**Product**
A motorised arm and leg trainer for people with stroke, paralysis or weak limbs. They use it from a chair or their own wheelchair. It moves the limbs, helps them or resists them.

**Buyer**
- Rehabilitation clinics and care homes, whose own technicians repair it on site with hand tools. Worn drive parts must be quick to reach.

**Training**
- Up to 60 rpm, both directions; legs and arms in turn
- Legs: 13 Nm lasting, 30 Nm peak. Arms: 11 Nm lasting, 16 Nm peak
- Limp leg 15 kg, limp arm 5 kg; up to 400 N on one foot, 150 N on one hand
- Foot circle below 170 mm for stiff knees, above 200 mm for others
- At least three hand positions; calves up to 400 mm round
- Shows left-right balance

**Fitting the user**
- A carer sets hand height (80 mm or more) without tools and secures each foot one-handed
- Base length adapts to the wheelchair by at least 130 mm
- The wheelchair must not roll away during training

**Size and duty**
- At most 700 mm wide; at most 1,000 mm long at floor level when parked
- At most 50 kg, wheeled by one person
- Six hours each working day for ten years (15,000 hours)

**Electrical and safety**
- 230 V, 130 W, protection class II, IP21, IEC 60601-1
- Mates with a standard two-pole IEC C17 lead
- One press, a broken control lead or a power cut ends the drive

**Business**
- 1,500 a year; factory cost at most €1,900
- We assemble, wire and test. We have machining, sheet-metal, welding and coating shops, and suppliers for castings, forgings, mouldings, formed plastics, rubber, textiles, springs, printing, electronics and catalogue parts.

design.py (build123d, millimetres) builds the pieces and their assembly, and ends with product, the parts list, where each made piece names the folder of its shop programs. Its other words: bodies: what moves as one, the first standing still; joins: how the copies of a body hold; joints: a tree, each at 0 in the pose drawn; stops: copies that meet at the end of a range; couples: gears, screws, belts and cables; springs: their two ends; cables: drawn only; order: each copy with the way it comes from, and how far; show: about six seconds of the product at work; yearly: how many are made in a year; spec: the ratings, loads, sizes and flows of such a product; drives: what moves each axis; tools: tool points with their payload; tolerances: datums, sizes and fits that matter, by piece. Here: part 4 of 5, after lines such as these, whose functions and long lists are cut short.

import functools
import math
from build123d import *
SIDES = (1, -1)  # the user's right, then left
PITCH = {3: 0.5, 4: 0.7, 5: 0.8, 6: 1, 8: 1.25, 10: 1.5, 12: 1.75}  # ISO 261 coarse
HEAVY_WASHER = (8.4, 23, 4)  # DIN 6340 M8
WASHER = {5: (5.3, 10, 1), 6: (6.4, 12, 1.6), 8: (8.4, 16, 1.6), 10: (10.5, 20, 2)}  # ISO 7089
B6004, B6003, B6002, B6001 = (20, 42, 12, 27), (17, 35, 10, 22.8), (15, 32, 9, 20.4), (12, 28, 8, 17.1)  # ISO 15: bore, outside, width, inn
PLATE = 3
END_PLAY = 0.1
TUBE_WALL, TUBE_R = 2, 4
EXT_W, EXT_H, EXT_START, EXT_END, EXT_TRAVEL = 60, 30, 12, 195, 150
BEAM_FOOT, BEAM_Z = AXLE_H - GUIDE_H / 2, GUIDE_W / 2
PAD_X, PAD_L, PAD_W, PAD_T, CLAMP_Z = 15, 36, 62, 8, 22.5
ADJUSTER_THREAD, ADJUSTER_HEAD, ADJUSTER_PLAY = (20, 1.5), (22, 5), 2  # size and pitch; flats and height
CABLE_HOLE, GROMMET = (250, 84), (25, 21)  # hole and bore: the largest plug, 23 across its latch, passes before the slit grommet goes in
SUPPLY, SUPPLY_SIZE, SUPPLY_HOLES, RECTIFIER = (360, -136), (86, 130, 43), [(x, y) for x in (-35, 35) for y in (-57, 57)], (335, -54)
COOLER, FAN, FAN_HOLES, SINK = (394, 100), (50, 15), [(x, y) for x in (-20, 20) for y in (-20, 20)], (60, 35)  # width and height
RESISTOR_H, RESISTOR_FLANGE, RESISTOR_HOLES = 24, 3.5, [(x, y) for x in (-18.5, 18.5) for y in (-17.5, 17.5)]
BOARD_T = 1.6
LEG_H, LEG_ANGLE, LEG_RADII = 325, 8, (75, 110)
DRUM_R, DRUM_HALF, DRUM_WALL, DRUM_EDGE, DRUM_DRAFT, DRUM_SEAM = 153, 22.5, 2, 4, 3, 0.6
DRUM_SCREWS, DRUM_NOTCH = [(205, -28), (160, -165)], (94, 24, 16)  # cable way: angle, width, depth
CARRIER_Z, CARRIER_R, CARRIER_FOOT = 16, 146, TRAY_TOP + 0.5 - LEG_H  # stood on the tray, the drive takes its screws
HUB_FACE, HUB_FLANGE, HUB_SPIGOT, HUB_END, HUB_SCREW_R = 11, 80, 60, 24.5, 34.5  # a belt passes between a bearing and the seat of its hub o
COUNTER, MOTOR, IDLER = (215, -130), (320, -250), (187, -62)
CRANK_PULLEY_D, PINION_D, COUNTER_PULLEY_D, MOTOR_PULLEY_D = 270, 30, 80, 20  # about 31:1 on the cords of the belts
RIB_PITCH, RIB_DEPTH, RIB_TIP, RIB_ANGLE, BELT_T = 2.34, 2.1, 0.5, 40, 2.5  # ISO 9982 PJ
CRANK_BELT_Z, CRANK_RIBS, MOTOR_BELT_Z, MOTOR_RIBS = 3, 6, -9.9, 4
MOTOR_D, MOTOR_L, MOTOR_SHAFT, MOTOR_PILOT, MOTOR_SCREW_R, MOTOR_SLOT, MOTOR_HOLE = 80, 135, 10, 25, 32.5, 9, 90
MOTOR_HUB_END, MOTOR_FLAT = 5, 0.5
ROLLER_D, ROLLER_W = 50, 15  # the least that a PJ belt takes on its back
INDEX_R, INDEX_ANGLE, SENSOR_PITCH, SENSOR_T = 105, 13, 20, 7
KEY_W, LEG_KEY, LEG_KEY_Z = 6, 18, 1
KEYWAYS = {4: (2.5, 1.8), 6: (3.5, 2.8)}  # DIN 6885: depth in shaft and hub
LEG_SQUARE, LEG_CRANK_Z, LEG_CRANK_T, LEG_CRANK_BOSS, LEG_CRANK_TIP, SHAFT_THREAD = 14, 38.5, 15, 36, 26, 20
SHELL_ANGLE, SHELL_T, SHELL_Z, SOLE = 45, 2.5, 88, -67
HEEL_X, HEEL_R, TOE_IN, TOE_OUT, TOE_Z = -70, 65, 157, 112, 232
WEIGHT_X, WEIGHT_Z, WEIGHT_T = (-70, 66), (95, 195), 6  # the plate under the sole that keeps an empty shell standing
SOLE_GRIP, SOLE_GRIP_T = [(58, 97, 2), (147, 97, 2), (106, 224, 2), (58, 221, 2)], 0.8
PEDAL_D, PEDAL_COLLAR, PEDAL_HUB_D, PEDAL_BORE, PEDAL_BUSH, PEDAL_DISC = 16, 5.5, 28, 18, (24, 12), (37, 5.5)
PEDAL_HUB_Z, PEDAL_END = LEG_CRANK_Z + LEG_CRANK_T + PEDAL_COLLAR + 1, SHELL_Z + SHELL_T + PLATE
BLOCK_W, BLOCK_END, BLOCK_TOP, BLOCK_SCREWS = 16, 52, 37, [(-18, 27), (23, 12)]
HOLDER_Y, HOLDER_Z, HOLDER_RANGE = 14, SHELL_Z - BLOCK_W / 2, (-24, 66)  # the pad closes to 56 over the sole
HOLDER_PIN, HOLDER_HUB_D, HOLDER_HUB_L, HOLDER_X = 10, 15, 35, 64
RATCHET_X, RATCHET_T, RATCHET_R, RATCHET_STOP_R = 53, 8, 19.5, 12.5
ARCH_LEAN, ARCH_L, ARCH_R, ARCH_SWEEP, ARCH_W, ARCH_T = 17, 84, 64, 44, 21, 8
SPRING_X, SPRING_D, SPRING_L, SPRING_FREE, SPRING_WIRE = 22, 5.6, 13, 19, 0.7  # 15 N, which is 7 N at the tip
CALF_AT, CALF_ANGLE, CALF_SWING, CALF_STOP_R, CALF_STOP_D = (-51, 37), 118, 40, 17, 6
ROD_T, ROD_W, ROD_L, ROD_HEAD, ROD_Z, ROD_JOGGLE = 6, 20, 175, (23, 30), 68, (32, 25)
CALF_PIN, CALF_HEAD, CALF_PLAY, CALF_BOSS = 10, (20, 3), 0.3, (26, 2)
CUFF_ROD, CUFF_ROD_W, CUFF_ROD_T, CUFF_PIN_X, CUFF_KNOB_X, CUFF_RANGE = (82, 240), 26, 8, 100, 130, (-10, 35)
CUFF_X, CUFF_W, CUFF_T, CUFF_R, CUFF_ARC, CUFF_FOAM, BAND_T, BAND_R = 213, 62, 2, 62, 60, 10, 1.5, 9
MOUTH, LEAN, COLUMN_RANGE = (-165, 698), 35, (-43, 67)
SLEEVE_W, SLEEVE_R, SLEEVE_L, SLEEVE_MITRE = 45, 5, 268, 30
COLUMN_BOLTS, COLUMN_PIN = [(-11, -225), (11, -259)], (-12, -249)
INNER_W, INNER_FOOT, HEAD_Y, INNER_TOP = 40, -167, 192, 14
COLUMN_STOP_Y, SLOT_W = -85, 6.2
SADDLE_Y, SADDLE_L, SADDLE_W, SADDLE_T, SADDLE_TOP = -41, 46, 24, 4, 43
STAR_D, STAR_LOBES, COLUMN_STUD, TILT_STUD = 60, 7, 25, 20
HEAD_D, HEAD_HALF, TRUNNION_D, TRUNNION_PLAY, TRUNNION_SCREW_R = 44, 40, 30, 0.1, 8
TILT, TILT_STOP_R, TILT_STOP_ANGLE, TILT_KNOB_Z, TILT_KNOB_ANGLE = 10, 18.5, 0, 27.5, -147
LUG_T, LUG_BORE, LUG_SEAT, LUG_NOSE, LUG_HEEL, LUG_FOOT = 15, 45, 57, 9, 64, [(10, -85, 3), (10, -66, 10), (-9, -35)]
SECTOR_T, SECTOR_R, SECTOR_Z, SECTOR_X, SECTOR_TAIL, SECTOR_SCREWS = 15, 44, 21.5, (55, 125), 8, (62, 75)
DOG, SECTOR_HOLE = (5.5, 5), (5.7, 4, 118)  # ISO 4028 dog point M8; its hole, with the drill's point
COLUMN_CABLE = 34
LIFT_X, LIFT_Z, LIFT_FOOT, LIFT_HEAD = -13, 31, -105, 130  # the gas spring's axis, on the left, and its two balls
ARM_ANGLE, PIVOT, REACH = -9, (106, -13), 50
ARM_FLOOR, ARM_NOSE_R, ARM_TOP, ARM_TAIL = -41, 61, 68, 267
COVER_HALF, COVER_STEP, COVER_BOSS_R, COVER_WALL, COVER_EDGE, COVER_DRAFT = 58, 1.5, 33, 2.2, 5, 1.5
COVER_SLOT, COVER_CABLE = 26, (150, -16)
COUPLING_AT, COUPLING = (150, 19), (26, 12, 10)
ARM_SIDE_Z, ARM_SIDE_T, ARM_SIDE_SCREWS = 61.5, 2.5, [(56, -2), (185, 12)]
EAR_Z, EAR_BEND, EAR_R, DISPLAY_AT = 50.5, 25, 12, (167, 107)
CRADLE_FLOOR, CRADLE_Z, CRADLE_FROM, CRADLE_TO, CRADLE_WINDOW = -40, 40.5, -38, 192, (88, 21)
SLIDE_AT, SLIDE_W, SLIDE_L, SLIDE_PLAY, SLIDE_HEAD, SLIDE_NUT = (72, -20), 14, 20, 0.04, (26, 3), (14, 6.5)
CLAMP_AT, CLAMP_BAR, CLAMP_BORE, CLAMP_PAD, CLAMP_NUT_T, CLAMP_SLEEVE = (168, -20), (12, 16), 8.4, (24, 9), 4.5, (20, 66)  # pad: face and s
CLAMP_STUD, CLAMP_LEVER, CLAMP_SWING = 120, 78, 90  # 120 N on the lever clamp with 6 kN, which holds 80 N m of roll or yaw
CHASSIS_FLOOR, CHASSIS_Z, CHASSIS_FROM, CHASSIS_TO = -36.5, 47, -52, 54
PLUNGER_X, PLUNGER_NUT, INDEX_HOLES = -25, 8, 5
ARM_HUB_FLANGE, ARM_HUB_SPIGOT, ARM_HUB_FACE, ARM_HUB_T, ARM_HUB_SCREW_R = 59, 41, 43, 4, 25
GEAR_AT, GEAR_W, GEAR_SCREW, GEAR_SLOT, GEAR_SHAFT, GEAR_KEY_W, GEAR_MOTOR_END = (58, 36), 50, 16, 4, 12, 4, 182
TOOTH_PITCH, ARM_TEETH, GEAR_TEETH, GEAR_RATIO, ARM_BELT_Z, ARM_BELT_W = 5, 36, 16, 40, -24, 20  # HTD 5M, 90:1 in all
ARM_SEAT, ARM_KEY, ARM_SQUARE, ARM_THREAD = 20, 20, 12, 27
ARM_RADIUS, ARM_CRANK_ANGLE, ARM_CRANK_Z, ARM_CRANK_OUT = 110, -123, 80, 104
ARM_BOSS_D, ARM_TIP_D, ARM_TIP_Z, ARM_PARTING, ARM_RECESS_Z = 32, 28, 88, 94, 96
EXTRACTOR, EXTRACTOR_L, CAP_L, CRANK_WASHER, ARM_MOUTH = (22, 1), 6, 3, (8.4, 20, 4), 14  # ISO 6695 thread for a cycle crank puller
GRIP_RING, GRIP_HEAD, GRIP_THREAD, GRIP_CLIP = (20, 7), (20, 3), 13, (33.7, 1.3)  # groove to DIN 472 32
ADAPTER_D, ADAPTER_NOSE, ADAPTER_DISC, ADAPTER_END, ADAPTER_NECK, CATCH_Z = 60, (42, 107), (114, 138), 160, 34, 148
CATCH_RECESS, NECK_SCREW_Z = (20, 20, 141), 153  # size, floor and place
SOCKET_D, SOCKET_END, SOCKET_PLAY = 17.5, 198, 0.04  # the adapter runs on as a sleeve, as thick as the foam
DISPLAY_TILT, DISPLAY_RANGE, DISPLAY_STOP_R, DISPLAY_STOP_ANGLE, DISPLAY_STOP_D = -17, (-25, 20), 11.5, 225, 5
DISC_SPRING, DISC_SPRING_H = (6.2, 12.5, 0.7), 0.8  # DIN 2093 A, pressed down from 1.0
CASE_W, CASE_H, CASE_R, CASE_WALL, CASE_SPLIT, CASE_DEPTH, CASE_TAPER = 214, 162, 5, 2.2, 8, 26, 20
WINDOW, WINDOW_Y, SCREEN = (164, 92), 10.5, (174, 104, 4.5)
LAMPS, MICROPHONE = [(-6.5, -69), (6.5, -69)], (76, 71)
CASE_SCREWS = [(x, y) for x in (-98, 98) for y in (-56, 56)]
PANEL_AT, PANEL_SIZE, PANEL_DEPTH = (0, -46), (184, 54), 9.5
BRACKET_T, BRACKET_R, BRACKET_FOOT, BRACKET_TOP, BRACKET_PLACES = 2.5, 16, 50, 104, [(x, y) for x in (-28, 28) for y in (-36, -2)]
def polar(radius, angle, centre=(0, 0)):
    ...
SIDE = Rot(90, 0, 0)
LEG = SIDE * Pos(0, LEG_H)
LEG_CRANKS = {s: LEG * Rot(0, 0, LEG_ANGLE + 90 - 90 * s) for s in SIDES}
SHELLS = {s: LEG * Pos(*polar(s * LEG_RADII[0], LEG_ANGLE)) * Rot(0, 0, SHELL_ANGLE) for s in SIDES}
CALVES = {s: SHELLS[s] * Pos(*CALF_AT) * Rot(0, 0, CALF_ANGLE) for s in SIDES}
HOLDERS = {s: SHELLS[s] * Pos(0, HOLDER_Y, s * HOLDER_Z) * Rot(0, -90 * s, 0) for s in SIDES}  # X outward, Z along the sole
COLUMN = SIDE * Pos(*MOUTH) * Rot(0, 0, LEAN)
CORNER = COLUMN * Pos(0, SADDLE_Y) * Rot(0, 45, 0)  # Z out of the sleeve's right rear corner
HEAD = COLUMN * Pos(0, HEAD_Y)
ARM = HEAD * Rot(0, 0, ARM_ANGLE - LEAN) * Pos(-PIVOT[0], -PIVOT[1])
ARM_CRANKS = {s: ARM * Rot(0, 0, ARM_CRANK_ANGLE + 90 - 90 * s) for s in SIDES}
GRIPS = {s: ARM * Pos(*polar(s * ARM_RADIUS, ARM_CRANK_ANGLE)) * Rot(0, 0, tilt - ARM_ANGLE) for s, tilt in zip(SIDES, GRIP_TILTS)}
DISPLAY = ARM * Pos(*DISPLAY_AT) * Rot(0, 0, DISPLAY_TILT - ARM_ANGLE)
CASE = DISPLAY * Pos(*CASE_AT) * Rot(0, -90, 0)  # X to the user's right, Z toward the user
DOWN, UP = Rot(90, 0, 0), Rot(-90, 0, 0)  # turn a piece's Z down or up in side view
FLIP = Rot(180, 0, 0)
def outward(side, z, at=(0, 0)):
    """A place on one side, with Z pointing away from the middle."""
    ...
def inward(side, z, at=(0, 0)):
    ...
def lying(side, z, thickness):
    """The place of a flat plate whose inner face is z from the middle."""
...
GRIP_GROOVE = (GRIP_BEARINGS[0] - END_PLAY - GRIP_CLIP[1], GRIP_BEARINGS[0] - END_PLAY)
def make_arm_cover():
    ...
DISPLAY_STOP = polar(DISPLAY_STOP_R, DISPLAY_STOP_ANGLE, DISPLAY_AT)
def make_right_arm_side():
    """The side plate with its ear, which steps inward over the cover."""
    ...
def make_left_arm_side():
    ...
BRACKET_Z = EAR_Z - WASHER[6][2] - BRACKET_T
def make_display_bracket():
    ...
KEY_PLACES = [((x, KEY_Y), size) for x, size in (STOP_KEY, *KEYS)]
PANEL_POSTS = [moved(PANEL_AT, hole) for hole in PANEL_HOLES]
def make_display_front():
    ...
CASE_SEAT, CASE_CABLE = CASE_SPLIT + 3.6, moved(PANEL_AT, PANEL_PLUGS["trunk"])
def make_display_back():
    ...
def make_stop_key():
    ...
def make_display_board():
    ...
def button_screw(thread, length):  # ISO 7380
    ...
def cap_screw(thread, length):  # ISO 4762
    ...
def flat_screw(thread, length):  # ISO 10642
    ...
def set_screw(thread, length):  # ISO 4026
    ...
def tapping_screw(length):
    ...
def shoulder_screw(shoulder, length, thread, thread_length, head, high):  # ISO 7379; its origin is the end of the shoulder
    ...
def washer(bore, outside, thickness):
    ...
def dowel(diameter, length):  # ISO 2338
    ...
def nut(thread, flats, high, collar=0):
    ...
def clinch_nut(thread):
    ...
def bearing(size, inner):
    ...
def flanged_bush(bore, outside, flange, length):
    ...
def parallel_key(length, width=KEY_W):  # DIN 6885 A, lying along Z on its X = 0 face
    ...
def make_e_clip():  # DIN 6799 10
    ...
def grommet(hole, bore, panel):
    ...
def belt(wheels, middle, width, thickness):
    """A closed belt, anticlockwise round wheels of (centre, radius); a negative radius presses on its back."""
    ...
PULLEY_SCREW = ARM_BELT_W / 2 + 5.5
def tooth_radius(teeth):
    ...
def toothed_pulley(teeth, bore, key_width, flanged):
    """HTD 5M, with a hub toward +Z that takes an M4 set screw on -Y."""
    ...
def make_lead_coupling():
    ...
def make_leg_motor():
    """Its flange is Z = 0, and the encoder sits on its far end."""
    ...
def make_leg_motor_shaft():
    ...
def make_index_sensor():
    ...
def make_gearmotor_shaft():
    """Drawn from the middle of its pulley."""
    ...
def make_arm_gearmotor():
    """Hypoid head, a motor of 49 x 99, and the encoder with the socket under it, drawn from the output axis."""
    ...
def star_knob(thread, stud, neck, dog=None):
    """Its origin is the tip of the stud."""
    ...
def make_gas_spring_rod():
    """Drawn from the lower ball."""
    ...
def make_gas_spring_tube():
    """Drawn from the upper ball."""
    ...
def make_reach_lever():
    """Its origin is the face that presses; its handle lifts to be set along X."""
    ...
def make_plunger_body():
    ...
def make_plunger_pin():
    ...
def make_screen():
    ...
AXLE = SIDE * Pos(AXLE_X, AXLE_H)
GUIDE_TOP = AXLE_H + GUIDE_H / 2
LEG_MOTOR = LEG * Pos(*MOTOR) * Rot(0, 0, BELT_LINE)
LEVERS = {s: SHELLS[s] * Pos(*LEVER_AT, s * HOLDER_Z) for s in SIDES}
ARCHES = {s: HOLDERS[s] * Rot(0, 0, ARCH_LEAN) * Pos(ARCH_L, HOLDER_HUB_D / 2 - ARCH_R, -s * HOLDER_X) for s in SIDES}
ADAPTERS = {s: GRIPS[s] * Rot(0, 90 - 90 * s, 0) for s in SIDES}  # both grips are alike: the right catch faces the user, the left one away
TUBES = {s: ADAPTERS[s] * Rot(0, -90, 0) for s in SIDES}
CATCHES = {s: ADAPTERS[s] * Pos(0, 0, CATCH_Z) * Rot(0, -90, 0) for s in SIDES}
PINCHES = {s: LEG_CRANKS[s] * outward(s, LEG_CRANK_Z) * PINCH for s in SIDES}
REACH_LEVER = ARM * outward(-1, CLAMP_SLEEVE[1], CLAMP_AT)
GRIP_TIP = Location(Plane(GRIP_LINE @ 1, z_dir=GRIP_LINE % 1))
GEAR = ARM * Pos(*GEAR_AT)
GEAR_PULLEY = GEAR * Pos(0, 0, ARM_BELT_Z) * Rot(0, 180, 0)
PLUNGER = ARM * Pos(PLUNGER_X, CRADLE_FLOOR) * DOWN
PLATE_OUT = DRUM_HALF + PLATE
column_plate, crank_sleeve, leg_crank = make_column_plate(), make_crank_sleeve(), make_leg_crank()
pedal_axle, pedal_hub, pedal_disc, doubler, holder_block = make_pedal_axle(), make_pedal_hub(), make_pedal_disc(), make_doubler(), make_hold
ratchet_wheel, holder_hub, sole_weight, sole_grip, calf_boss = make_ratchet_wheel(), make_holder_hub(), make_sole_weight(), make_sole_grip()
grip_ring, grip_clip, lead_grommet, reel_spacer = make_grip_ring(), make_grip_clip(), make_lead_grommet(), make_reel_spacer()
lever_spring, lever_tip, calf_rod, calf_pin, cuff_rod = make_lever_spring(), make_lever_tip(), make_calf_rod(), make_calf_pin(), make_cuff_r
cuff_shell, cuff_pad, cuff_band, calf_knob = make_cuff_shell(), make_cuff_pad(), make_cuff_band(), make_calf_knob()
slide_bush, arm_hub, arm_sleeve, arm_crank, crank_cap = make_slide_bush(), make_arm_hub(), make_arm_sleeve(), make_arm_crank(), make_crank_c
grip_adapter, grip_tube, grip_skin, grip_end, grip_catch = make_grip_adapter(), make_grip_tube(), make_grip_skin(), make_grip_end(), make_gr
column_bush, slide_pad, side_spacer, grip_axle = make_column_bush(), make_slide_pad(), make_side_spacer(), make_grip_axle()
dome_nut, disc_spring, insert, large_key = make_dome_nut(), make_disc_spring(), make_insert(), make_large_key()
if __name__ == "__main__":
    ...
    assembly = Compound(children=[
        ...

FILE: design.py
        *[LEG * outward(s, HUB_FACE) * bearing(B6004, False) for s in SIDES],  # Leg bearing outer
        *[LEG * outward(s, HUB_FACE) * bearing(B6004, True) for s in SIDES],  # Leg bearing inner
        *[LEG * outward(s, HUB_FACE, COUNTER) * bearing(B6001, False) for s in SIDES],  # Counter bearing outer
        *[LEG * outward(s, HUB_FACE, COUNTER) * bearing(B6001, True) for s in SIDES],  # Counter bearing inner
        LEG_CRANKS[1] * make_leg_shaft(),  # Leg shaft-1
        LEG_CRANKS[1] * Pos(B6004[0] / 2 - KEYWAYS[KEY_W][0], 0, LEG_KEY_Z) * parallel_key(LEG_KEY),  # Leg key-1
        LEG_CRANKS[1] * make_crank_pulley(),  # Crank pulley-1
        LEG_CRANKS[1] * Pos(INDEX_R, 0, PULLEY_WEB_FACES[1] - 2) * dowel(6, 3),  # Index magnet-1
        LEG * Pos(*SENSOR_AT, CARRIER_Z - SENSOR_T) * Rot(0, 0, INDEX_ANGLE) * make_index_sensor(),  # Index sensor-1
        *[LEG * inward(1, CARRIER_Z - SENSOR_T, p) * button_screw(3, 10) for p in SENSOR_SCREWS],  # Sensor screw
        LEG * Pos(*COUNTER) * make_countershaft(),  # Countershaft-1
        LEG * Pos(*COUNTER) * make_counter_pulley(),  # Counter pulley-1
        LEG * Pos(*IDLER) * make_idler_stud(),  # Idler stud-1
        *[LEG * outward(s, CARRIER_OUT, IDLER) * washer(*WASHER[5]) for s in SIDES],  # Idler washer
        *[LEG * outward(s, CARRIER_OUT + WASHER[5][2], IDLER) * button_screw(5, 12) for s in SIDES],  # Idler screw with thread lock
        *[LEG * outward(s, s * CRANK_BELT_Z, IDLER) * bearing(B6001, False) for s in SIDES],  # Idler bearing outer
        *[LEG * outward(s, s * CRANK_BELT_Z, IDLER) * bearing(B6001, True) for s in SIDES],  # Idler bearing inner
        LEG * Pos(*IDLER, CRANK_BELT_Z) * make_idler_roller(),  # Idler roller-1
        LEG * Pos(*IDLER, IDLER_CLIP[0]) * make_e_clip(),  # Idler clip-1

        LEG * belt([((0, 0), CRANK_PULLEY_D / 2), (COUNTER, PINION_D / 2), (IDLER, -ROLLER_D / 2)], CRANK_BELT_Z, CRANK_RIBS * RIB_PITCH, BELT_T),  # Crank belt-1
        LEG * belt([(COUNTER, COUNTER_PULLEY_D / 2), (MOTOR, MOTOR_PULLEY_D / 2)], MOTOR_BELT_Z, MOTOR_RIBS * RIB_PITCH, BELT_T),  # Motor belt-1
        LEG_MOTOR * Pos(0, 0, -CARRIER_OUT) * make_leg_motor(),  # Leg motor-1
        LEG_MOTOR * make_leg_motor_shaft(),  # Leg motor shaft-1
        LEG_MOTOR * make_motor_pulley(),  # Motor pulley-1
        LEG_MOTOR * Pos(MOTOR_SHAFT / 2 - MOTOR_FLAT + 5, 0) * Rot(0, 90, 0) * set_screw(4, 5),  # Motor pulley screw with thread lock-1
        *[LEG * inward(-1, CARRIER_Z, p) * button_screw(5, 10) for p in MOTOR_SCREWS],  # Motor screw with thread lock
        LEG * make_right_drum_cover(),  # Right drum cover-1
        LEG * make_left_drum_cover(),  # Left drum cover-1
        LEG * Rot(0, 0, RIM_START) * make_rim_band(),  # Rim band-1
        *[LEG * outward(s, CARRIER_OUT + DRUM_WALL, p) * button_screw(3, 5) for s in SIDES for p in DRUM_SCREWS],  # Drum screw
        *[COLUMN * lying(s, DRUM_HALF, PLATE) * column_plate for s in SIDES],  # Column plate
        *[LEG * outward(s, PLATE_OUT, p) * washer(*WASHER[8]) for s in SIDES for p in RING_PLACES],  # Ring washer
        *[LEG * outward(s, PLATE_OUT + WASHER[8][2], p) * button_screw(8, 16) for s in SIDES for p in RING_PLACES],  # Ring screw
        *[LEG * outward(s, 0) * crank_sleeve for s in SIDES],  # Crank sleeve
        *[LEG_CRANKS[s] * outward(s, LEG_CRANK_Z) * leg_crank for s in SIDES],  # Leg crank
        *[LEG * outward(s, PEDAL_SEAT) * washer(*HEAVY_WASHER) for s in SIDES],  # Leg crank washer
        *[LEG * outward(s, PEDAL_SEAT + HEAVY_WASHER[2]) * button_screw(8, 20) for s in SIDES],  # Leg crank screw with thread lock
        *[PINCHES[s] * cap_screw(6, 25) for s in SIDES],  # Pinch screw with thread lock

        *[LEG_CRANKS[s] * outward(s, 0, (LEG_RADII[0], 0)) * pedal_axle for s in SIDES],  # Pedal axle
        *[SHELLS[s] * outward(s, PEDAL_TIP) * pedal_disc for s in SIDES],  # Pedal disc
        *[SHELLS[s] * outward(s, PEDAL_TIP + PEDAL_DISC[1]) * flat_screw(8, 60) for s in SIDES],  # Pedal screw with thread lock
        *[SHELLS[s] * outward(s, 0) * pedal_hub for s in SIDES],  # Pedal hub
        *[SHELLS[s] * end * flanged_bush(PEDAL_D, PEDAL_BORE, *PEDAL_BUSH) for s in SIDES for end in (outward(s, PEDAL_HUB_Z), inward(s, PEDAL_END))],  # Pedal bush
        SHELLS[1] * make_right_foot_shell(),  # Right foot shell-1
        SHELLS[-1] * make_left_foot_shell(),  # Left foot shell-1
        SHELLS[1] * Pos(HEEL_X, 0, HEEL_Z) * make_right_heel_band(),  # Right heel band-1
        SHELLS[-1] * Pos(HEEL_X, 0, -HEEL_Z) * make_left_heel_band(),  # Left heel band-1
        *[SHELLS[s] * lying(s, SHELL_Z + SHELL_T, PLATE) * doubler for s in SIDES],  # Doubler
        *[SHELLS[s] * outward(s, PEDAL_END, CALF_AT) * calf_boss for s in SIDES],  # Calf boss
        *[SHELLS[s] * Pos(sum(WEIGHT_X) / 2, SOLE, s * sum(WEIGHT_Z) / 2) * DOWN * sole_weight for s in SIDES],  # Sole weight
        *[SHELLS[s] * Pos(0, SOLE + SHELL_T + SOLE_GRIP_T * (s > 0)) * Rot(90 * s, 0, 0) * sole_grip for s in SIDES],  # Sole grip
        *[SHELLS[s] * Pos(0, 0, s * HOLDER_Z) * holder_block for s in SIDES],  # Holder block
        *[SHELLS[s] * outward(s, PEDAL_END, p) * button_screw(5, 20) for s in SIDES for p in BLOCK_SCREWS],  # Block screw
        *[HOLDERS[s] * outward(-s, BLOCK_END - HOLDER_SEAT) * shoulder_screw(HOLDER_PIN, HOLDER_SEAT + HOLDER_HUB_L, 8, 13, 16, 7) for s in SIDES],  # Holder pin
        *[HOLDERS[s] * outward(-s, BLOCK_END - STOP_PIN_DEPTH, (0, -RATCHET_STOP_R)) * dowel(4, 16) for s in SIDES],  # Holder stop pin
        *[HOLDERS[s] * outward(-s, BLOCK_END + END_PLAY) * holder_hub for s in SIDES],  # Holder hub
        *[HOLDERS[s] * lying(-s, RATCHET_X, RATCHET_T) * ratchet_wheel for s in SIDES],  # Ratchet wheel
        ARCHES[1] * make_right_holder_arm(),  # Right holder arm
        ARCHES[-1] * make_left_holder_arm(),  # Left holder arm
        *[ARCHES[s] * Rot(0, 0, -ARCH_SWEEP / 2) * Rot(0, 90 - 90 * s, 0) * make_instep_pad() for s in SIDES],  # Instep pad
        LEVERS[1] * make_right_release_lever(),  # Right release lever-1
        LEVERS[-1] * make_left_release_lever(),  # Left release lever-1
        *[LEVERS[s] * lever_tip for s in SIDES],  # Lever tip
        *[LEVERS[s] * Pos(0, 0, -BLOCK_W / 2) * dowel(3, BLOCK_W) for s in SIDES],  # Lever pin
        *[SHELLS[s] * Pos(SPRING_X, SPRING_SEAT, s * HOLDER_Z) * UP * lever_spring for s in SIDES],  # Lever spring

        *[CALVES[s] * outward(s, 0) * calf_rod for s in SIDES],  # Calf rod
        *[CALVES[s] * outward(s, 0) * calf_pin for s in SIDES],  # Calf pin
        *[CALVES[s] * outward(s, PEDAL_END + CALF_BOSS[1]) * washer(*WASHER[6]) for s in SIDES],  # Calf washer
        *[CALVES[s] * outward(s, PEDAL_END + CALF_BOSS[1] + WASHER[6][2]) * button_screw(6, 16) for s in SIDES],  # Calf screw with thread lock
        *[SHELLS[s] * inward(s, PEDAL_END, CALF_STOP) * dowel(CALF_STOP_D, 10) for s in SIDES],  # Calf stop pin
        *[CALVES[s] * outward(s, ROD_Z + ROD_T) * cuff_rod for s in SIDES],  # Cuff rod
        *[CALVES[s] * outward(s, ROD_Z, (CUFF_PIN_X, 0)) * dowel(6, ROD_T + CUFF_ROD_T) for s in SIDES],  # Cuff pin
        *[CALVES[s] * inward(s, ROD_Z, (CUFF_KNOB_X, 0)) * calf_knob for s in SIDES],  # Calf knob
        *[CALVES[s] * outward(s, 0, (CUFF_X, 0)) * cuff_shell for s in SIDES],  # Cuff shell
        *[CALVES[s] * outward(s, 0, (CUFF_X, 0)) * cuff_pad for s in SIDES],  # Cuff pad
        *[CALVES[s] * outward(s, 0, (CUFF_X, 0)) * cuff_band for s in SIDES],  # Cuff band

        COLUMN * make_column_sleeve(),  # Column sleeve-1
        *[COLUMN * Pos(*p) * column_bush for p in COLUMN_BOLTS],  # Column bush
        *[COLUMN * outward(s, PLATE_OUT, p) * washer(*WASHER[8]) for s in SIDES for p in COLUMN_BOLTS],  # Column washer
        *[COLUMN * outward(s, PLATE_OUT + WASHER[8][2], p) * button_screw(8, 16) for s in SIDES for p in COLUMN_BOLTS],  # Column screw with thread lock
        COLUMN * outward(1, PLATE_OUT, COLUMN_PIN) * button_screw(5, 60),  # Small column bolt-1
        COLUMN * outward(-1, PLATE_OUT, COLUMN_PIN) * nut(5, 8, 4.4, 6),  # Small column nut-1
        CORNER * make_clamp_saddle(),  # Clamp saddle-1
        CORNER * Pos(0, 0, SADDLE_TOP - SADDLE_T - 8) * Rot(0, 0, 30) * nut(10, 16, 8),  # Saddle nut-1
        CORNER * Pos(0, 0, corner_reach(INNER_W, TUBE_R)) * star_knob(10, COLUMN_STUD, 19),  # Column knob-1
        COLUMN * outward(-1, SLEEVE_W / 2, (0, COLUMN_STOP_Y)) * nut(6, 10, 5),  # Column stop nut-1
        COLUMN * outward(-1, SLEEVE_W / 2 + 5, (0, COLUMN_STOP_Y)) * cap_screw(6, 10),  # Column stop screw-1
        COLUMN * make_inner_column(),  # Inner column-1
        COLUMN * outward(-1, LIFT_Z, (LIFT_X, LIFT_FOOT)) * make_lower_spring_post(),  # Lower spring post-1
        COLUMN * outward(-1, LIFT_Z, (LIFT_X, LIFT_HEAD)) * make_upper_spring_post(),  # Upper spring post-1
        COLUMN * Pos(LIFT_X, LIFT_FOOT, -LIFT_Z) * UP * make_gas_spring_rod(),  # Gas spring rod-1
        COLUMN * Pos(LIFT_X, LIFT_HEAD, -LIFT_Z) * UP * make_gas_spring_tube(),  # Gas spring tube-1
        HEAD * make_column_head(),  # Column head-1
        HEAD * Pos(INNER_W / 2 - TUBE_WALL, -COLUMN_CABLE) * Rot(0, 90, 0) * grommet(*GROMMET, TUBE_WALL),  # Column grommet-1
        HEAD * Pos(0, 0, INNER_W / 2) * make_tilt_lug(),  # Tilt lug-1
        HEAD * TILT_KNOB * Pos(0, 0, TILT_TIP) * star_knob(8, TILT_STUD, 4, DOG),  # Tilt knob-1
        HEAD * Pos(*TILT_STOP, TILT_PIN_DEPTH - HEAD_HALF) * FLIP * dowel(4, 14),  # Tilt stop pin-1

        ARM * Pos(*PIVOT) * make_trunnion(),  # Trunnion-1
        ARM * make_cradle(),  # Cradle-1
        ARM * Pos(0, 0, SECTOR_Z) * make_tilt_sector(),  # Tilt sector-1
        *[ARM * Pos(x, CRADLE_FLOOR + PLATE, SECTOR_Z + SECTOR_T / 2) * UP * button_screw(5, 10) for x in SECTOR_SCREWS],  # Sector screw with thread lock
        ARM * Pos(*CLAMP_AT) * make_cradle_bar(),  # Cradle bar-1
        *[ARM * outward(s, 0, CLAMP_AT) * slide_pad for s in SIDES],  # Slide pad
        *[ARM * outward(s, CRADLE_Z + PLATE, moved(PIVOT, p)) * button_screw(5, 12) for s in SIDES for p in TRUNNION_SCREWS],  # Trunnion screw with thread lock
        *[ARM * inward(s, CRADLE_Z, SLIDE_AT) * nut(8, *SLIDE_NUT) for s in SIDES],  # Slide nut
        *[ARM * outward(s, 0, SLIDE_AT) * slide_bush for s in SIDES],  # Slide bush
        *[ARM * outward(s, SLIDE_END, SLIDE_AT) * flat_screw(8, 20) for s in SIDES],  # Slide screw with thread lock
        ARM * outward(1, 0, CLAMP_AT) * make_clamp_nut(),  # Clamp nut-1
        ARM * outward(-1, 0, CLAMP_AT) * make_clamp_sleeve(),  # Clamp sleeve-1
        REACH_LEVER * make_reach_lever(),  # Reach lever-1
        PLUNGER * nut(10, 17, PLUNGER_NUT),  # Plunger nut-1
        PLUNGER * make_plunger_body(),  # Plunger body-1
        PLUNGER * make_plunger_pin(),  # Plunger pin-1
        ARM * make_chassis(),  # Chassis-1
        ARM * Pos(0, 0, BRACE_Z) * make_motor_brace(),  # Motor brace-1
        ARM * Pos(*COUPLING_AT, -CHASSIS_Z) * make_lead_coupling(),  # Lead coupling-1
        *[ARM * inward(s, CHASSIS_Z, p) * clinch_nut(5) for s in SIDES for p in ARM_SIDE_SCREWS],  # Side nut
        *[ARM * outward(s, 0) * arm_hub for s in SIDES],  # Arm hub
        *[ARM * outward(s, WALL_OUT + ARM_HUB_T + 0.5, p) * button_screw(3, 8) for s in SIDES for p in ARM_HUB_SCREWS],  # Arm hub screw
        *[ARM * outward(s, ARM_HUB_FACE) * bearing(B6003, False) for s in SIDES],  # Arm bearing outer
        *[ARM * outward(s, ARM_HUB_FACE) * bearing(B6003, True) for s in SIDES],  # Arm bearing inner
        ARM_CRANKS[1] * make_arm_shaft(),  # Arm shaft-1
        ARM_CRANKS[1] * Pos(ARM_SEAT / 2 - KEYWAYS[KEY_W][0], 0, ARM_BELT_Z) * parallel_key(ARM_KEY),  # Arm key-1
        ARM_CRANKS[1] * Pos(0, 0, ARM_BELT_Z) * toothed_pulley(ARM_TEETH, ARM_SEAT, KEY_W, False),  # Arm pulley-1
        ARM_CRANKS[1] * Pos(0, -ARM_SEAT / 2 - 5, ARM_BELT_Z + PULLEY_SCREW) * DOWN * set_screw(4, 5),  # Arm pulley screw with thread lock-1
        GEAR * make_arm_gearmotor(),  # Arm gearmotor-1
        GEAR_PULLEY * make_gearmotor_shaft(),  # Arm gearmotor shaft-1
        GEAR_PULLEY * Pos(GEAR_SHAFT / 2 - KEYWAYS[GEAR_KEY_W][0], 0) * parallel_key(ARM_KEY, GEAR_KEY_W),  # Gearmotor key-1
        GEAR_PULLEY * toothed_pulley(GEAR_TEETH, GEAR_SHAFT, GEAR_KEY_W, True),  # Gearmotor pulley-1
        GEAR_PULLEY * Pos(0, -GEAR_SHAFT / 2 - 5, PULLEY_SCREW) * DOWN * set_screw(4, 5),  # Gearmotor pulley screw with thread lock-1
        *[ARM * outward(s, z, p) * button_screw(5, 10) for s, z in ((1, WALL_OUT), (-1, -BRACE_Z)) for p in GEAR_SCREWS],  # Gearmotor screw with thread lock
        ARM * belt([((0, 0), tooth_radius(ARM_TEETH)), (GEAR_AT, tooth_radius(GEAR_TEETH))], ARM_BELT_Z, ARM_BELT_W, 1.8),  # Arm belt-1
        ARM * make_arm_cover(),  # Arm cover-1
        ARM * Pos(COVER_CABLE[0], ARM_TOP - COVER_WALL, COVER_CABLE[1]) * UP * lead_grommet,  # Cable grommet-1
        *[ARM * outward(s, 0, p) * side_spacer for s in SIDES for p in ARM_SIDE_SCREWS],  # Side spacer
        ARM * make_right_arm_side(),  # Right arm side-1
        ARM * make_left_arm_side(),  # Left arm side-1
        *[ARM * outward(s, ARM_SIDE_Z + ARM_SIDE_T, p) * washer(*WASHER[5]) for s in SIDES for p in ARM_SIDE_SCREWS],  # Side washer
        *[ARM * outward(s, ARM_SIDE_Z + ARM_SIDE_T + WASHER[5][2], p) * button_screw(5, 20) for s in SIDES for p in ARM_SIDE_SCREWS],  # Side screw
        *[ARM * outward(s, 0) * arm_sleeve for s in SIDES],  # Arm sleeve
        *[ARM_CRANKS[s] * outward(s, 0) * arm_crank for s in SIDES],  # Arm crank
        *[ARM * outward(s, ARM_RECESS_Z) * washer(*CRANK_WASHER) for s in SIDES],  # Arm crank washer
        *[ARM * outward(s, ARM_RECESS_Z + CRANK_WASHER[2]) * button_screw(8, 30) for s in SIDES],  # Arm crank screw with thread lock
        *[ARM * outward(s, ARM_CRANK_OUT) * crank_cap for s in SIDES],  # Crank cap
        *[ARM_CRANKS[s] * outward(s, 0, (ARM_RADIUS, 0)) * grip_axle for s in SIDES],  # Grip axle
        *[GRIPS[s] * inward(s, ARM_TIP_Z) * washer(*HEAVY_WASHER) for s in SIDES],  # Grip washer
        *[GRIPS[s] * inward(s, ARM_TIP_Z - HEAVY_WASHER[2]) * button_screw(8, 16) for s in SIDES],  # Grip screw with thread lock
        *[GRIPS[s] * outward(s, z - GRIP_RING[1]) * grip_ring for s in SIDES for z in GRIP_BEARINGS],  # Grip ring
        *[GRIPS[s] * outward(s, z) * bearing(B6002, False) for s in SIDES for z in GRIP_BEARINGS],  # Grip bearing outer
        *[GRIPS[s] * outward(s, z) * bearing(B6002, True) for s in SIDES for z in GRIP_BEARINGS],  # Grip bearing inner
        *[GRIPS[s] * outward(s, GRIP_GROOVE[0] + 0.05) * grip_clip for s in SIDES],  # Grip clip
        *[ADAPTERS[s] * grip_adapter for s in SIDES],  # Grip adapter
        *[ADAPTERS[s] * Pos((SOCKET_D - SOCKET_PLAY) / 2 + 10, 0, NECK_SCREW_Z) * Rot(0, 90, 0) * button_screw(5, 10) for s in SIDES],  # Neck screw with thread lock
        *[CATCHES[s] * grip_catch for s in SIDES],  # Grip catch
        *[TUBES[s] * grip_tube for s in SIDES],  # Grip tube
        *[TUBES[s] * grip_skin for s in SIDES],  # Grip skin
        *[TUBES[s] * GRIP_TIP * grip_end for s in SIDES],  # Grip end

        DISPLAY * make_display_bracket(),  # Display bracket-1
        *[DISPLAY * outward(s, z) * washer(*WASHER[6]) for s in SIDES for z in (EAR_Z + ARM_SIDE_T, BRACKET_Z - DISC_SPRING_H - WASHER[6][2])],  # Hinge washer
        *[DISPLAY * outward(s, EAR_Z - WASHER[6][2]) * washer(*WASHER[6]) for s in SIDES],  # Friction washer
        *[DISPLAY * inward(s, BRACKET_Z) * disc_spring for s in SIDES],  # Disc spring
        *[DISPLAY * outward(s, EAR_Z + ARM_SIDE_T + WASHER[6][2]) * button_screw(6, 16) for s in SIDES],  # Hinge screw with thread lock
        *[DISPLAY * inward(s, BRACKET_Z - DISC_SPRING_H - WASHER[6][2]) * dome_nut for s in SIDES],  # Hinge nut
        *[ARM * inward(s, EAR_Z + ARM_SIDE_T, DISPLAY_STOP) * dowel(DISPLAY_STOP_D, 6) for s in SIDES],  # Hinge stop pin
        CASE * make_display_front(),  # Display front-1
        CASE * make_display_back(),  # Display back-1
        CASE * Pos(0, WINDOW_Y, -CASE_WALL) * make_screen(),  # Screen-1
        CASE * Pos(*KEY_PLACES[0][0]) * make_stop_key(),  # Stop key-1
        CASE * Pos(*KEY_PLACES[1][0]) * large_key,  # Pause key-1
        CASE * Pos(*KEY_PLACES[2][0]) * large_key,  # Start key-1
        CASE * Pos(*MICROPHONE, -CASE_WALL) * FLIP * dowel(6, 3),  # Microphone-1
        CASE * Pos(*PANEL_AT, -PANEL_DEPTH - BOARD_T) * make_display_board(),  # Display board-1
        *[CASE * Pos(*p, -PANEL_DEPTH - BOARD_T) * FLIP * tapping_screw(8) for p in PANEL_POSTS],  # Panel screw
        *[CASE * Pos(*p, -CASE_SEAT) * FLIP * tapping_screw(9.5) for p in CASE_SCREWS],  # Case screw
        *[CASE * Pos(*p, -CASE_DEPTH) * FLIP * insert for p in BRACKET_PLACES],  # Case insert
        *[CASE * Pos(*p, -CASE_DEPTH - BRACKET_T) * FLIP * button_screw(4, 8) for p in BRACKET_PLACES],  # Bracket screw
        CASE * Pos(*CASE_CABLE, CASE_WALL - CASE_DEPTH) * FLIP * lead_grommet,  # Cable grommet-2
    ])


# ---------------------------------------------------------------- product

BLUE, WHITE, ZINC, BLACK = "#1688c8 paint", "#f3f3f1 plastic", "zinc steel", "black plastic"
S235, S355, DC01, C45, FREE, ALU = "mild steel S235", "structural steel S355", "steel DC01", "steel C45", "free-cutting steel 11SMnPb30", "aluminium 6061-T6"
HANDS = (("right", 1, 1), ("left", -1, 2))  # name, side, number of its copies


def made(material, finish, *names, **more):
    return {name: {"folder": name.lower().replace(" ", "_"), "material": material, "finish": finish, **more} for name in names}


def bought(article, *names, **more):
    return {name: {"bought": article, **more} for name in names}


def thread(male, size, start, end, pitch=None):
    return {"male": male, "d": size, "pitch": pitch or PITCH[size], "from": list(start), "to": list(end)}


def at(frame, *point):
    return [round(v, 3) for v in (frame * Pos(*point)).position]


def way(frame, *direction):
    return [round(v, 5) for v in ((frame * Pos(*direction)).position - frame.position).normalized()]


def one(*names, n=1):
    return [f"{name}-{n}" for name in names]


def every(count, *names, n=1):
    """The n-th lot of so many copies of each."""
    return [f"{name}-{(n - 1) * count + k + 1}" for name in names for k in range(count)]


def put(copies, source=None, travel=30, **more):
    return {"put": copies, **({"from": source, "travel": travel} if source else {}), **more}


def across(side):
    return [0, -side, 0]


ABOVE, BELOW, FRONT, BEHIND = [0, 0, 1], [0, 0, -1], [-1, 0, 0], [1, 0, 0]
UP_COLUMN, UP_ARM, TO_BACK = way(COLUMN, 0, 1, 0), way(ARM, 0, 1, 0), way(CASE, 0, 0, -1)

DC_MOTOR = "permanent-magnet DC motor 24 V 240 W, 0.9 N m, with encoder and suppression"
GEARMOTOR = f"DC motor 24 V 100 W, 0.18 N m at 5400 rpm, with hypoid and spur gearbox {GEAR_RATIO}:1, 5.8 N m, encoder and suppression"
RETRACTOR = "wheelchair tie-down retractor with 44 mm webbing"
GAS_SPRING = "gas spring 80 N, rod 4, tube 12, stroke 120, with snap-on sockets for 8 mm balls"

PIECES = {
    **made(S235, BLUE, "Guide tube", "Beam side", "Tray", "Bulkhead", "Clamp pad", "Mount boss", "Extension tube", "Crossbar", "Axle plug", "Reel post", "Column plate", "Clamp saddle", "Pedal hub"),
    **made(S235, BLUE, "Calf boss", "Sole weight", "Inlet plate", "Lower spring post"),
    **made(S235, BLUE, "Threaded boss", threads=[thread(False, ADJUSTER_THREAD[0], (0, 0, CARRIER_OUT + ADJUSTER_PLAY), (0, 0, BEAM_Z + PLATE), ADJUSTER_THREAD[1])]),
    **made(FREE, ZINC, "Mount adjuster", threads=[thread(True, ADJUSTER_THREAD[0], (0, 0, ADJUSTER_RELIEF[1]), (0, 0, CARRIER_OUT), ADJUSTER_THREAD[1])]),
    **made(S355, BLUE, "Column sleeve", "Column bush", "Right foot shell", "Left foot shell", "Doubler", "Right arm side", "Left arm side", "Display bracket"),
    **made(DC01, BLUE, "Right heel band", "Left heel band"),
    **made(S235, ZINC, "Holder hub", "Inner column", "Column head", "Cradle bar", "Upper spring post"),
    **made(S355, ZINC, "Right carrier", "Left carrier", "Right holder arm", "Left holder arm", "Calf rod", "Leg crank", "Tilt lug", "Tilt sector", "Cradle", "Chassis", "Motor brace"),
    **made("wear steel 450 HB", ZINC, "Ratchet wheel", "Right release lever", "Left release lever"),
    **made("aluminium 5052-H32", "aluminium", "Cuff shell"),
    **made(FREE, ZINC, "Carrier spacer", "Foot spacer", "Crank hub", "Bearing cup", "Counter pulley", "Motor pulley", "Idler stud", "Crank sleeve", "Pedal disc", "Calf pin", "Trunnion", "Side spacer"),
    **made(FREE, ZINC, "Register post", "Idler roller", "Slide pad"),
    **made(FREE, "blackened steel", "Arm sleeve", "Grip ring", "Reel spacer"),
    **made(C45, ZINC, "Leg shaft", "Countershaft", "Arm shaft", "Pedal axle", "Grip axle"),
    **made(S235, "black paint", "Hook"),
    **made("stainless steel 304", "stainless steel", "Grip tube"),
    **made("spring steel", "steel", "Lever spring"),
    **made("brass C360", "brass", "Slide bush", "Clamp nut", "Clamp sleeve"),
    **made("aluminium A356", "aluminium", "Crank pulley"),
    **made(ALU, "aluminium", "Holder block", "Arm hub", "Cuff rod"),
    **made(ALU, "#1b1d1f paint", "Arm crank", "Grip adapter"),
    **made("ABS V0", WHITE, "Right hood", "Left hood", "Right drum cover", "Left drum cover", "Arm cover"),
    **made("ABS V0", "#1688c8 plastic", "Rim band"),
    **made("ABS", "#c6c8ca plastic", "Display front", "Display back"),
    **made("TPE", "#2a2c2e plastic", "Crank cap"),
    **made("silicone", "#d8283c plastic", "Stop key"),
    **made("silicone", "#f6a40e plastic", "Pause key", folder="large_key"),
    **made("silicone", "#0fa58c plastic", "Start key", folder="large_key"),
    **made("foam", "#25272a foam", "Instep pad", "Cuff pad"),
    **made("fabric", "#131a2a fabric", "Cuff band"),
    **made("rubber", "#1479b4 rubber", "Sole grip"),
    **made("FR4", "green", "Power board", "Display board"),

    **bought("ISO7380 M3x5", "Drum screw", finish=ZINC),
    **bought("ISO7380 M3x8", "Board screw", "Arm hub screw", finish=ZINC),
    **bought("ISO7380 M3x10", "Sensor screw", finish=ZINC),
    **bought("ISO7380 M4x8", "Bracket screw", "Inlet screw", "Supply screw", finish=ZINC),
    **bought("ISO7380 M4x10", "Resistor screw", finish=ZINC),
    **bought("ISO7380 M4x25", "Fan screw", finish=ZINC),
    **bought("ISO7380 M5x8", "Hood screw", finish=ZINC),
    **bought("ISO7380 M5x10", "Motor screw with thread lock", "Sector screw with thread lock", "Gearmotor screw with thread lock", "Neck screw with thread lock", finish=ZINC),
    **bought("ISO7380 M5x12", "Idler screw with thread lock", "Trunnion screw with thread lock", finish=ZINC),
    **bought("ISO7380 M5x14", "Rectifier screw", finish=ZINC),
    **bought("ISO7380 M5x20", "Block screw", "Side screw", finish=ZINC),
    **bought("ISO7380 M5x60", "Small column bolt", finish=ZINC),
    **bought("ISO7380 M6x16", "Calf screw with thread lock", "Hinge screw with thread lock", finish=ZINC),
    **bought("ISO7380 M8x16", "Ring screw", "Column screw with thread lock", "Grip screw with thread lock", finish=ZINC),
    **bought("ISO7380 M8x20", "Leg crank screw with thread lock", finish="blackened steel"),
    **bought("ISO7380 M8x30", "Arm crank screw with thread lock", finish="blackened steel"),
    **bought("ISO7380 M8x35", "Wheel screw", finish=ZINC),
    **bought("ISO7380 M10x40", "Reel screw", finish=ZINC),
    **bought("ISO4762 M6x10", "Column stop screw", finish=ZINC),
    **bought("ISO4762 M6x14", "Base stop screw", finish=ZINC),
    **bought("ISO4762 M6x25", "Pinch screw with thread lock", finish=ZINC),
    **bought("ISO4762 M8x12", "Base clamp screw", finish=ZINC),
    **bought("ISO4762 M12x35", "Mount screw", finish=ZINC),
    **bought("ISO4762 M12x40", "Adjuster screw", finish=ZINC),
    **bought("ISO10642 M4x8", "Cup screw", finish=ZINC),
    **bought("ISO10642 M4x10", "Hub screw", finish=ZINC),
    **bought("ISO10642 M4x12", "Carrier screw", finish=ZINC),
    **bought("ISO10642 M8x60", "Pedal screw with thread lock", finish=ZINC),
    **bought("ISO10642 M8x20", "Slide screw with thread lock", finish=ZINC),
    **bought("ISO4026 M4x5", "Motor pulley screw with thread lock", "Arm pulley screw with thread lock", "Gearmotor pulley screw with thread lock"),
    **bought("TAPPING 2.9x8", "Panel screw"),
    **bought("TAPPING 2.9x9.5", "Case screw"),
    **bought("ISO7040 M5", "Small column nut"),
    **bought("DIN1587 M6", "Hinge nut", finish="blackened steel"),
    **bought("CLINCH M5", "Rectifier nut", "Hood nut", "Side nut"),
    **bought("CLINCH M6", "Foot nut"),

    **bought("ISO7089 M5", "Idler washer", "Side washer"),
    **bought("ISO7089 M6", "Calf washer", "Hinge washer"),
    **bought("ISO7089 M8", "Wheel washer", "Ring washer", "Column washer"),
    **bought("NYLON M6", "Friction washer"),
    **bought("DIN6799 10", "Idler clip"),
    **bought("ISO2338 3x16", "Lever pin"),
    **bought("ISO2338 5x6", "Hinge stop pin"),
    **bought("ISO2338 6x10", "Calf stop pin"),
    **bought("ISO2338 6x14", "Cuff pin"),
    **bought("STANDOFF M3x10", "Board standoff"),
    **bought("INSERT M4x6", "Case insert"),
    **bought("MAGNET 6x3", "Index magnet"),
    **bought("BEARING 6004", "Leg bearing outer", "Leg bearing inner"),
    **bought("BEARING 6003", "Arm bearing outer", "Arm bearing inner"),
    **bought("BEARING 6002", "Grip bearing outer", "Grip bearing inner"),
    **bought("BEARING 6001", "Counter bearing outer", "Counter bearing inner", "Idler bearing outer", "Idler bearing inner"),
    **bought("hardened dowel pin ISO 8734, 4 x 14", "Tilt stop pin", material="bearing steel 100Cr6", finish="steel"),
    **bought("hardened dowel pin ISO 8734, 4 x 16", "Holder stop pin", material="bearing steel 100Cr6", finish="steel"),
    **bought("disc spring DIN 2093 A 12.5 x 6.2 x 0.7", "Disc spring", material="spring steel", finish="blackened steel"),
    **bought("heavy washer DIN 6340, 8.4 x 23 x 4", "Leg crank washer", "Grip washer", material="steel", finish=ZINC),
    **bought("hardened washer 8.4 x 20 x 4", "Arm crank washer", material="steel", finish=ZINC),
    **bought("circlip for bores DIN 472, 32 x 1.2", "Grip clip", material="spring steel", finish="blackened steel", flexible=True),
    **bought("parallel key DIN 6885 A 4 x 4 x 20", "Gearmotor key", material="steel"),
    **bought("parallel key DIN 6885 A 6 x 6 x 18", "Leg key", material="steel"),
    **bought("parallel key DIN 6885 A 6 x 6 x 20", "Arm key", material="steel"),
    **bought("round weld nut M8 with collar", "Collar nut", material=S235, finish=ZINC, threads=[thread(False, 8, (0, 0, 3.5), (0, 0, -7))]),
    **bought("hexagon weld nut M10", "Saddle nut", material=S235, finish=BLUE, threads=[thread(False, 10, (0, 0, 0), (0, 0, 8))]),
    **bought("hexagon weld nut M10 x 1", "Plunger nut", material=S235, finish=ZINC, threads=[thread(False, 10, (0, 0, 0), (0, 0, PLUNGER_NUT), 1)]),
    **bought("hexagon weld nut M8", "Slide nut", material=S235, finish=ZINC, threads=[thread(False, 8, (0, 0, 0), (0, 0, SLIDE_NUT[1]))]),
    **bought("hexagon weld nut M6", "Column stop nut", material=S235, finish=BLUE, threads=[thread(False, 6, (0, 0, 0), (0, 0, 5))]),
    **bought("shoulder screw ISO 7379, 10 x 40, M8, with thread lock", "Holder pin", material="steel", finish=ZINC, threads=[thread(True, 8, (0, 0, 0), (0, 0, -13))]),
    **bought("flanged sintered bronze bush 16 x 18 x 12", "Pedal bush", material="sintered bronze", finish="bronze"),
    **bought("star knob 60 with stud M10 x 25", "Column knob", material="PA6-GF30", finish=BLACK, grams=70, threads=[thread(True, 10, (0, 0, COLUMN_STUD), (0, 0, 0))]),
    **bought("low star knob 60 with stud M8 x 20, grade 8.8, dog point", "Tilt knob", material="PA6-GF30", finish=BLACK, grams=52, threads=[thread(True, 8, (0, 0, TILT_STUD), (0, 0, DOG[1]))]),
    **bought(GAS_SPRING, "Gas spring tube", material="steel", finish="black paint"),
    **bought(GAS_SPRING, "Gas spring rod", material="steel"),
    **bought("adjustable hand lever 78 with stud M8 x 120", "Reach lever", material="zinc", finish="black paint", grams=140, threads=[thread(True, 8, (0, 0, 0), (0, 0, -CLAMP_STUD))]),
    **bought("knurled thumb screw 38, M6 x 14", "Calf knob", material="aluminium", finish="aluminium", grams=28, threads=[thread(True, 6, (0, 0, 0), (0, 0, -14))]),
    **bought("spring-loaded index plunger M10 x 1, pin 5", "Plunger body", material="steel", finish="blackened steel", grams=10, threads=[thread(True, 10, (0, 0, PLUNGER_NUT), (0, 0, -PLATE), 1)]),
    **bought("spring-loaded index plunger M10 x 1, pin 5", "Plunger pin", material="steel", finish=BLACK, grams=12),
    **bought("mini index plunger M8, pin 5", "Grip catch", material="steel", finish="blackened steel", grams=8, threads=[thread(True, 8, (0, 0, ADAPTER_NECK / 2), (0, 0, 10))]),
    **bought("transport wheel 75 x 22 with spindle", "Wheel spindle", material="steel", finish=ZINC),
    **bought("transport wheel 75 x 22 with spindle", "Wheel centre", material="PP", finish="#a9c0d2 plastic", grams=30),
    **bought("transport wheel 75 x 22 with spindle", "Wheel tyre", material="TPE", finish="#39454a rubber", grams=55),
    **bought("rubber foot 25 x 20 with stud M6 x 8", "Rubber foot", material="rubber", finish="grey rubber", grams=16, threads=[thread(True, 6, (0, 0, 0), (0, 0, 8))]),
    **bought(RETRACTOR, "Reel housing", material="steel", finish="chrome", grams=420),
    **bought(RETRACTOR, "Reel spool", material="steel", finish="#222a38 fabric", grams=230),
    **bought(RETRACTOR, "Reel release", material="PA6", finish="#d8283c plastic", grams=15),
    **bought(RETRACTOR, "Strap", material="fabric", finish="#3d516c fabric", grams=12),
    **bought("slit grommet 20 x 16 for 3 mm sheet", "Mains grommet", material="rubber", finish="black rubber"),
    **bought("slit grommet 25 x 21 for 3 mm sheet", "Beam grommet", "Carrier grommet", material="rubber", finish="black rubber"),
    **bought("slit grommet 25 x 21 for 2 mm sheet", "Column grommet", material="rubber", finish="black rubber"),
    **bought("self-adhesive cable saddle 12 x 7", "Trunk clip", material="PA6", finish=BLACK),
    **bought("self-adhesive cable saddle 3.6 x 3.2", "Index clip", material="PA6", finish=BLACK),
    **bought("slit oblong grip grommet 18 x 8 for 4.5 mm cable", "Cable grommet", material="rubber", finish="black rubber"),
    **bought("closed-cell foam grip hose 30 x 18", "Grip skin", material="foam", finish="#1c2427 rubber", grams=45),
    **bought("ribbed tube plug 18 x 2, head 30", "Grip end", material="TPE", finish="#1c2427 plastic"),
    **bought("vinyl grip cap for flat bar 6 x 5", "Lever tip", material="PVC", finish=BLACK),
    **bought("ribbed belt 6 PJ 1041", "Crank belt", material="rubber", finish="black rubber", grams=55),
    **bought("ribbed belt 4 PJ 483", "Motor belt", material="rubber", finish="black rubber", grams=18),
    **bought("high-power toothed belt HTD 5M, 270 x 20", "Arm belt", material="rubber", finish="black rubber", grams=22),
    **bought("toothed pulley HTD 5M, 36 teeth, bore 20 with keyway", "Arm pulley", material="aluminium", finish="aluminium", threads=[thread(False, 4, (0, -15, 15.5), (0, -10, 15.5))]),
    **bought("toothed pulley HTD 5M, 16 teeth, bore 12 with keyway", "Gearmotor pulley", material="steel", finish=ZINC, threads=[thread(False, 4, (0, -11, 15.5), (0, -6, 15.5))]),
    **bought(DC_MOTOR, "Leg motor", material="steel", finish="black paint", grams=2900,
             threads=[thread(False, 5, (*polar(MOTOR_SCREW_R, 45 + 90 * k), 0), (*polar(MOTOR_SCREW_R, 45 + 90 * k), -10)) for k in range(4)]),
    **bought(DC_MOTOR, "Leg motor shaft", material="steel"),
    **bought(GEARMOTOR, "Arm gearmotor", material="steel", finish="black paint", grams=1550,
             threads=[thread(False, 5, (x * GEAR_SCREW, y * GEAR_SCREW, z), (x * GEAR_SCREW, y * GEAR_SCREW, z - 9 * s)) for x in SIDES for y in SIDES for s, z in ((1, CHASSIS_Z), (-1, GEAR_FACE))]),
    **bought(GEARMOTOR, "Arm gearmotor shaft", material="steel"),
    **bought("Hall sensor 5 V, flange mount", "Index sensor", material="PA6", finish=BLACK, grams=5),
    **bought("snap-in mains inlet IEC C18, 230 V, with two fuses T 2.5 A and two-pole switch", "Mains inlet", material="PA6 V0", finish=BLACK, grams=40),
    **bought("insulating boot for an IEC inlet module, flame retardant, 4 kV, with cable grip", "Inlet boot", material="silicone", finish="black rubber"),
    **bought("keyed and latched two-pole mains plug 250 V 7 A, with cable grip", "Mains plug", material="PA6 V0", finish="white plastic", grams=4),
    **bought("enclosed medical power supply 230 V to 24 V DC, 250 W, 400 W peak, class II, current limited, with thermal cut-out", "Power supply", material="PC V0", finish=BLACK, grams=600,
             threads=[thread(False, 4, (*p, 0), (*p, 7)) for p in SUPPLY_HOLES]),
    **bought("bridge rectifier KBPC2502, 25 A", "Rectifier", material="aluminium", finish="aluminium", grams=25),
    **bought("aluminium-housed brake resistor 4.7 ohm 100 W", "Brake resistor", material="aluminium", finish="#c9a227 paint", grams=115),
    **bought("finned heat sink 60 x 60 x 35, tapped M4, 0.65 K/W under its fan", "Brake heat sink", material="aluminium", finish="aluminium",
             threads=[thread(False, 4, (*p, z), (*p, z + 9 * s)) for places, z, s in ((FAN_HOLES, 0, 1), (RESISTOR_HOLES, SINK[1], -1)) for p in places]),
    **bought("fan 24 V 1.5 W, 50 x 15, 22 m3/h", "Brake fan", material="PBT-GF30 V0", finish=BLACK, grams=28),
    **bought("NTC thermistor probe 10 k", "Brake thermistor", material="aluminium", finish=BLACK),
    **bought("keyed wire-to-wire coupling, 6 ways at 2 mm, on a self-adhesive mount", "Lead coupling", material="PA6 V0", finish="white plastic", grams=4),
    **bought("TFT touch screen module 7.4 inch, serial, 5 V 2.5 W", "Screen", material="glass", finish="#1469b4 plastic", grams=210),
    **bought("electret microphone 6 mm", "Microphone", material="aluminium", finish=BLACK),
}

BODIES = {
    "frame": one("Guide tube"),
    "t base": one("Extension tube", "Crossbar") + every(2, "Axle plug", "Reel post", "Reel spacer", "Wheel spindle", "Wheel washer", "Wheel screw", "Reel housing", "Reel spool", "Reel release", "Reel screw", "Strap", "Hook"),
    "leg crank": one("Leg shaft", "Leg key", "Crank pulley", "Index magnet") + every(2, "Leg bearing inner", "Crank sleeve", "Leg crank", "Leg crank washer", "Leg crank screw with thread lock")
    + every(2, "Pinch screw with thread lock", "Pedal axle", "Pedal disc", "Pedal screw with thread lock"),
    "countershaft": one("Countershaft", "Counter pulley") + every(2, "Counter bearing inner"),
    "idler": one("Idler roller") + every(2, "Idler bearing outer"),
    "leg rotor": one("Leg motor shaft", "Motor pulley", "Motor pulley screw with thread lock"),
    "column knob": one("Column knob"),
    "column": one("Inner column", "Column head", "Column grommet", "Tilt lug", "Tilt stop pin", "Upper spring post", "Gas spring tube"),
    "tilt knob": one("Tilt knob"),
    "cradle": one("Cradle", "Trunnion", "Tilt sector", "Plunger nut", "Plunger body", "Cradle bar", "Clamp nut", "Clamp sleeve") + every(4, "Trunnion screw with thread lock")
    + every(2, "Sector screw with thread lock", "Slide nut", "Slide bush", "Slide screw with thread lock", "Slide pad"),
    "reach lever": one("Reach lever"),
    "plunger": one("Plunger pin"),
    "arm unit": one("Chassis", "Motor brace", "Lead coupling", "Arm gearmotor", "Arm belt", "Arm cover", "Cable grommet", "Right arm side", "Left arm side") + every(6, "Arm hub screw") + every(8, "Gearmotor screw with thread lock")
    + every(4, "Side nut", "Side spacer", "Side washer", "Side screw", "Hinge washer") + every(2, "Arm hub", "Arm bearing outer", "Friction washer", "Disc spring", "Hinge screw with thread lock", "Hinge nut", "Hinge stop pin"),
    "arm crank": one("Arm shaft", "Arm key", "Arm pulley", "Arm pulley screw with thread lock") + every(2, "Arm bearing inner", "Arm sleeve", "Arm crank", "Arm crank washer", "Arm crank screw with thread lock", "Crank cap")
    + every(2, "Grip axle", "Grip washer", "Grip screw with thread lock") + every(4, "Grip ring", "Grip bearing inner"),
    "arm output": one("Arm gearmotor shaft", "Gearmotor key", "Gearmotor pulley", "Gearmotor pulley screw with thread lock"),
    "display": one("Display bracket", "Display front", "Display back", "Screen", "Stop key", "Pause key", "Start key", "Microphone", "Display board") + ["Cable grommet-2"] + every(4, "Panel screw", "Case screw", "Case insert", "Bracket screw"),
}


def joint(name, kind, on, moves, frame, axis, span=None, **more):
    return {"name": name, "type": kind, "on": on, "moves": moves, "at": at(frame, 0, 0, 0), "axis": way(frame, *axis), **({"range": list(span)} if span else {}), **more}


def stops(name, span, *pairs):
    return [{"joint": name, "at": end, "between": pair} for end, pair in zip(span, pairs * 2)]


ACROSS, EASED, WITHDRAWN = (0, 0, 1), 180, 4 * 360
RAISED = {1: 40, -1: -85}  # a foot shell spins right round only while its pedal is high; lower down, its calf support meets hood or reels
JOINTS = [
    joint("leg crank", "hinge", "frame", "leg crank", LEG, ACROSS),
    joint("countershaft", "hinge", "frame", "countershaft", LEG * Pos(*COUNTER), ACROSS),
    joint("idler", "hinge", "frame", "idler", LEG * Pos(*IDLER, CRANK_BELT_Z), ACROSS),
    joint("leg rotor", "hinge", "frame", "leg rotor", LEG_MOTOR, ACROSS),
    *(joint(f"{hand} base clamp", "screw", "frame", f"{hand} base clamp", SIDE * Pos(PAD_X, GUIDE_TOP, s * CLAMP_Z), (0, 1, 0), (0, 2 * EASED), pitch=PITCH[8]) for hand, s, n in HANDS),
    joint("base extension", "slide", "frame", "t base", AXLE, (-1, 0, 0), (0, EXT_TRAVEL), after={"right base clamp": EASED, "left base clamp": EASED}, holds_by=one("Base clamp screw", "Extension tube")),
    joint("column knob", "screw", "frame", "column knob", CORNER, ACROSS, (0, 2 * EASED), pitch=PITCH[10]),
    joint("column", "slide", "frame", "column", COLUMN, (0, 1, 0), COLUMN_RANGE, after={"column knob": EASED}, holds_by=one("Column knob", "Inner column")),
    joint("tilt knob", "screw", "column", "tilt knob", HEAD * TILT_KNOB * Pos(0, 0, LUG_SEAT), ACROSS, (0, WITHDRAWN), pitch=PITCH[8]),
    joint("arm tilt", "hinge", "column", "cradle", HEAD, ACROSS, (-TILT, TILT), after={"tilt knob": WITHDRAWN}, holds_by=one("Tilt knob", "Tilt sector")),
    joint("plunger", "slide", "cradle", "plunger", PLUNGER, ACROSS, (0, 5), holds_by=one("Plunger pin", "Plunger body")),
    joint("reach lever", "screw", "cradle", "reach lever", REACH_LEVER, ACROSS, (0, CLAMP_SWING), pitch=PITCH[8]),
    joint("arm reach", "slide", "cradle", "arm unit", ARM * Pos(*SLIDE_AT), (-1, 0, 0), (0, REACH), after={"plunger": 5, "reach lever": CLAMP_SWING}, holds_by=one("Clamp sleeve", "Chassis")),
    joint("arm crank", "hinge", "arm unit", "arm crank", ARM, ACROSS),
    joint("arm output", "hinge", "arm unit", "arm output", GEAR, ACROSS),
    joint("display tilt", "hinge", "arm unit", "display", DISPLAY, ACROSS, DISPLAY_RANGE, holds_by=one("Disc spring", "Display bracket")),
]
STOPS = [
    *stops("base extension", (0, EXT_TRAVEL), one("Base stop screw", "Extension tube")),
    *stops("column", COLUMN_RANGE, one("Column stop screw", "Inner column")),
    *stops("arm tilt", (-TILT, TILT), one("Tilt stop pin", "Cradle")),
    *stops("arm reach", (0, REACH), one("Slide bush", "Chassis")),
    *stops("display tilt", DISPLAY_RANGE, one("Hinge stop pin", "Display bracket")),
]
JOINS = [
    *([name, "Guide tube-1", "weld"] for name in one("Clamp pad") + every(2, "Beam side")),
    *([name, side, "weld"] for name in one("Tray", "Bulkhead") for side in every(2, "Beam side")),
    *([name, "Tray-1", "press"] for name in one("Rectifier nut") + every(2, "Foot nut") + every(4, "Board standoff", "Hood nut")),
    ["Mains inlet-1", "Inlet plate-1", "snap"],
    ["Inlet boot-1", "Mains inlet-1", "press"],
    ["Mains plug-1", "Power supply-1", "snap"],
    ["Rim band-1", "Left drum cover-1", "glue"],
    ["Brake thermistor-1", "Brake resistor-1", "glue"],
    *([name, "Idler roller-1", "press"] for name in every(2, "Idler bearing outer")),
    *([f"{limb} crank-{n}", f"{limb} shaft-1", kind] for limb, kind in (("Leg", "clamp"), ("Arm", "press")) for hand, s, n in HANDS),
    ["Lead coupling-1", "Chassis-1", "glue"],
    *([name, "Crossbar-1", "weld"] for name in one("Extension tube") + every(2, "Axle plug", "Reel post")),
    ["Index magnet-1", "Crank pulley-1", "glue"],
    ["Counter pulley-1", "Countershaft-1", "press"],
    ["Idler clip-1", "Idler stud-1", "snap"],
    *([name, "Left carrier-1", "glue"] for name in every(4, "Trunk clip")),
    *([name, "Right carrier-1", "glue"] for name in every(2, "Index clip")),
    *([name, "Column sleeve-1", "weld"] for name in one("Clamp saddle", "Column stop nut", "Lower spring post") + every(2, "Column bush")),
    ["Saddle nut-1", "Clamp saddle-1", "weld"],
    *([name, "Inner column-1", "weld"] for name in one("Column head", "Tilt lug", "Upper spring post")),
    ["Tilt stop pin-1", "Column head-1", "press"],
    ["Gas spring rod-1", "Lower spring post-1", "snap"],
    ["Gas spring tube-1", "Upper spring post-1", "snap"],
    *([name, "Cradle-1", "weld"] for name in one("Plunger nut") + every(2, "Slide nut")),
    ["Motor brace-1", "Chassis-1", "weld"],
    *([name, "Chassis-1", "press"] for name in every(4, "Side nut")),
    ["Screen-1", "Display front-1", "glue"],
    ["Microphone-1", "Display front-1", "glue"],
    *([name, "Display back-1", "press"] for name in every(4, "Case insert")),  # set hot, so that the plastic flows into their knurl
]
BOSSES = {1: "Threaded boss", -1: "Mount boss"}
SPRINGS, FOOT_STEPS, GRIP_STEPS = [], [], []
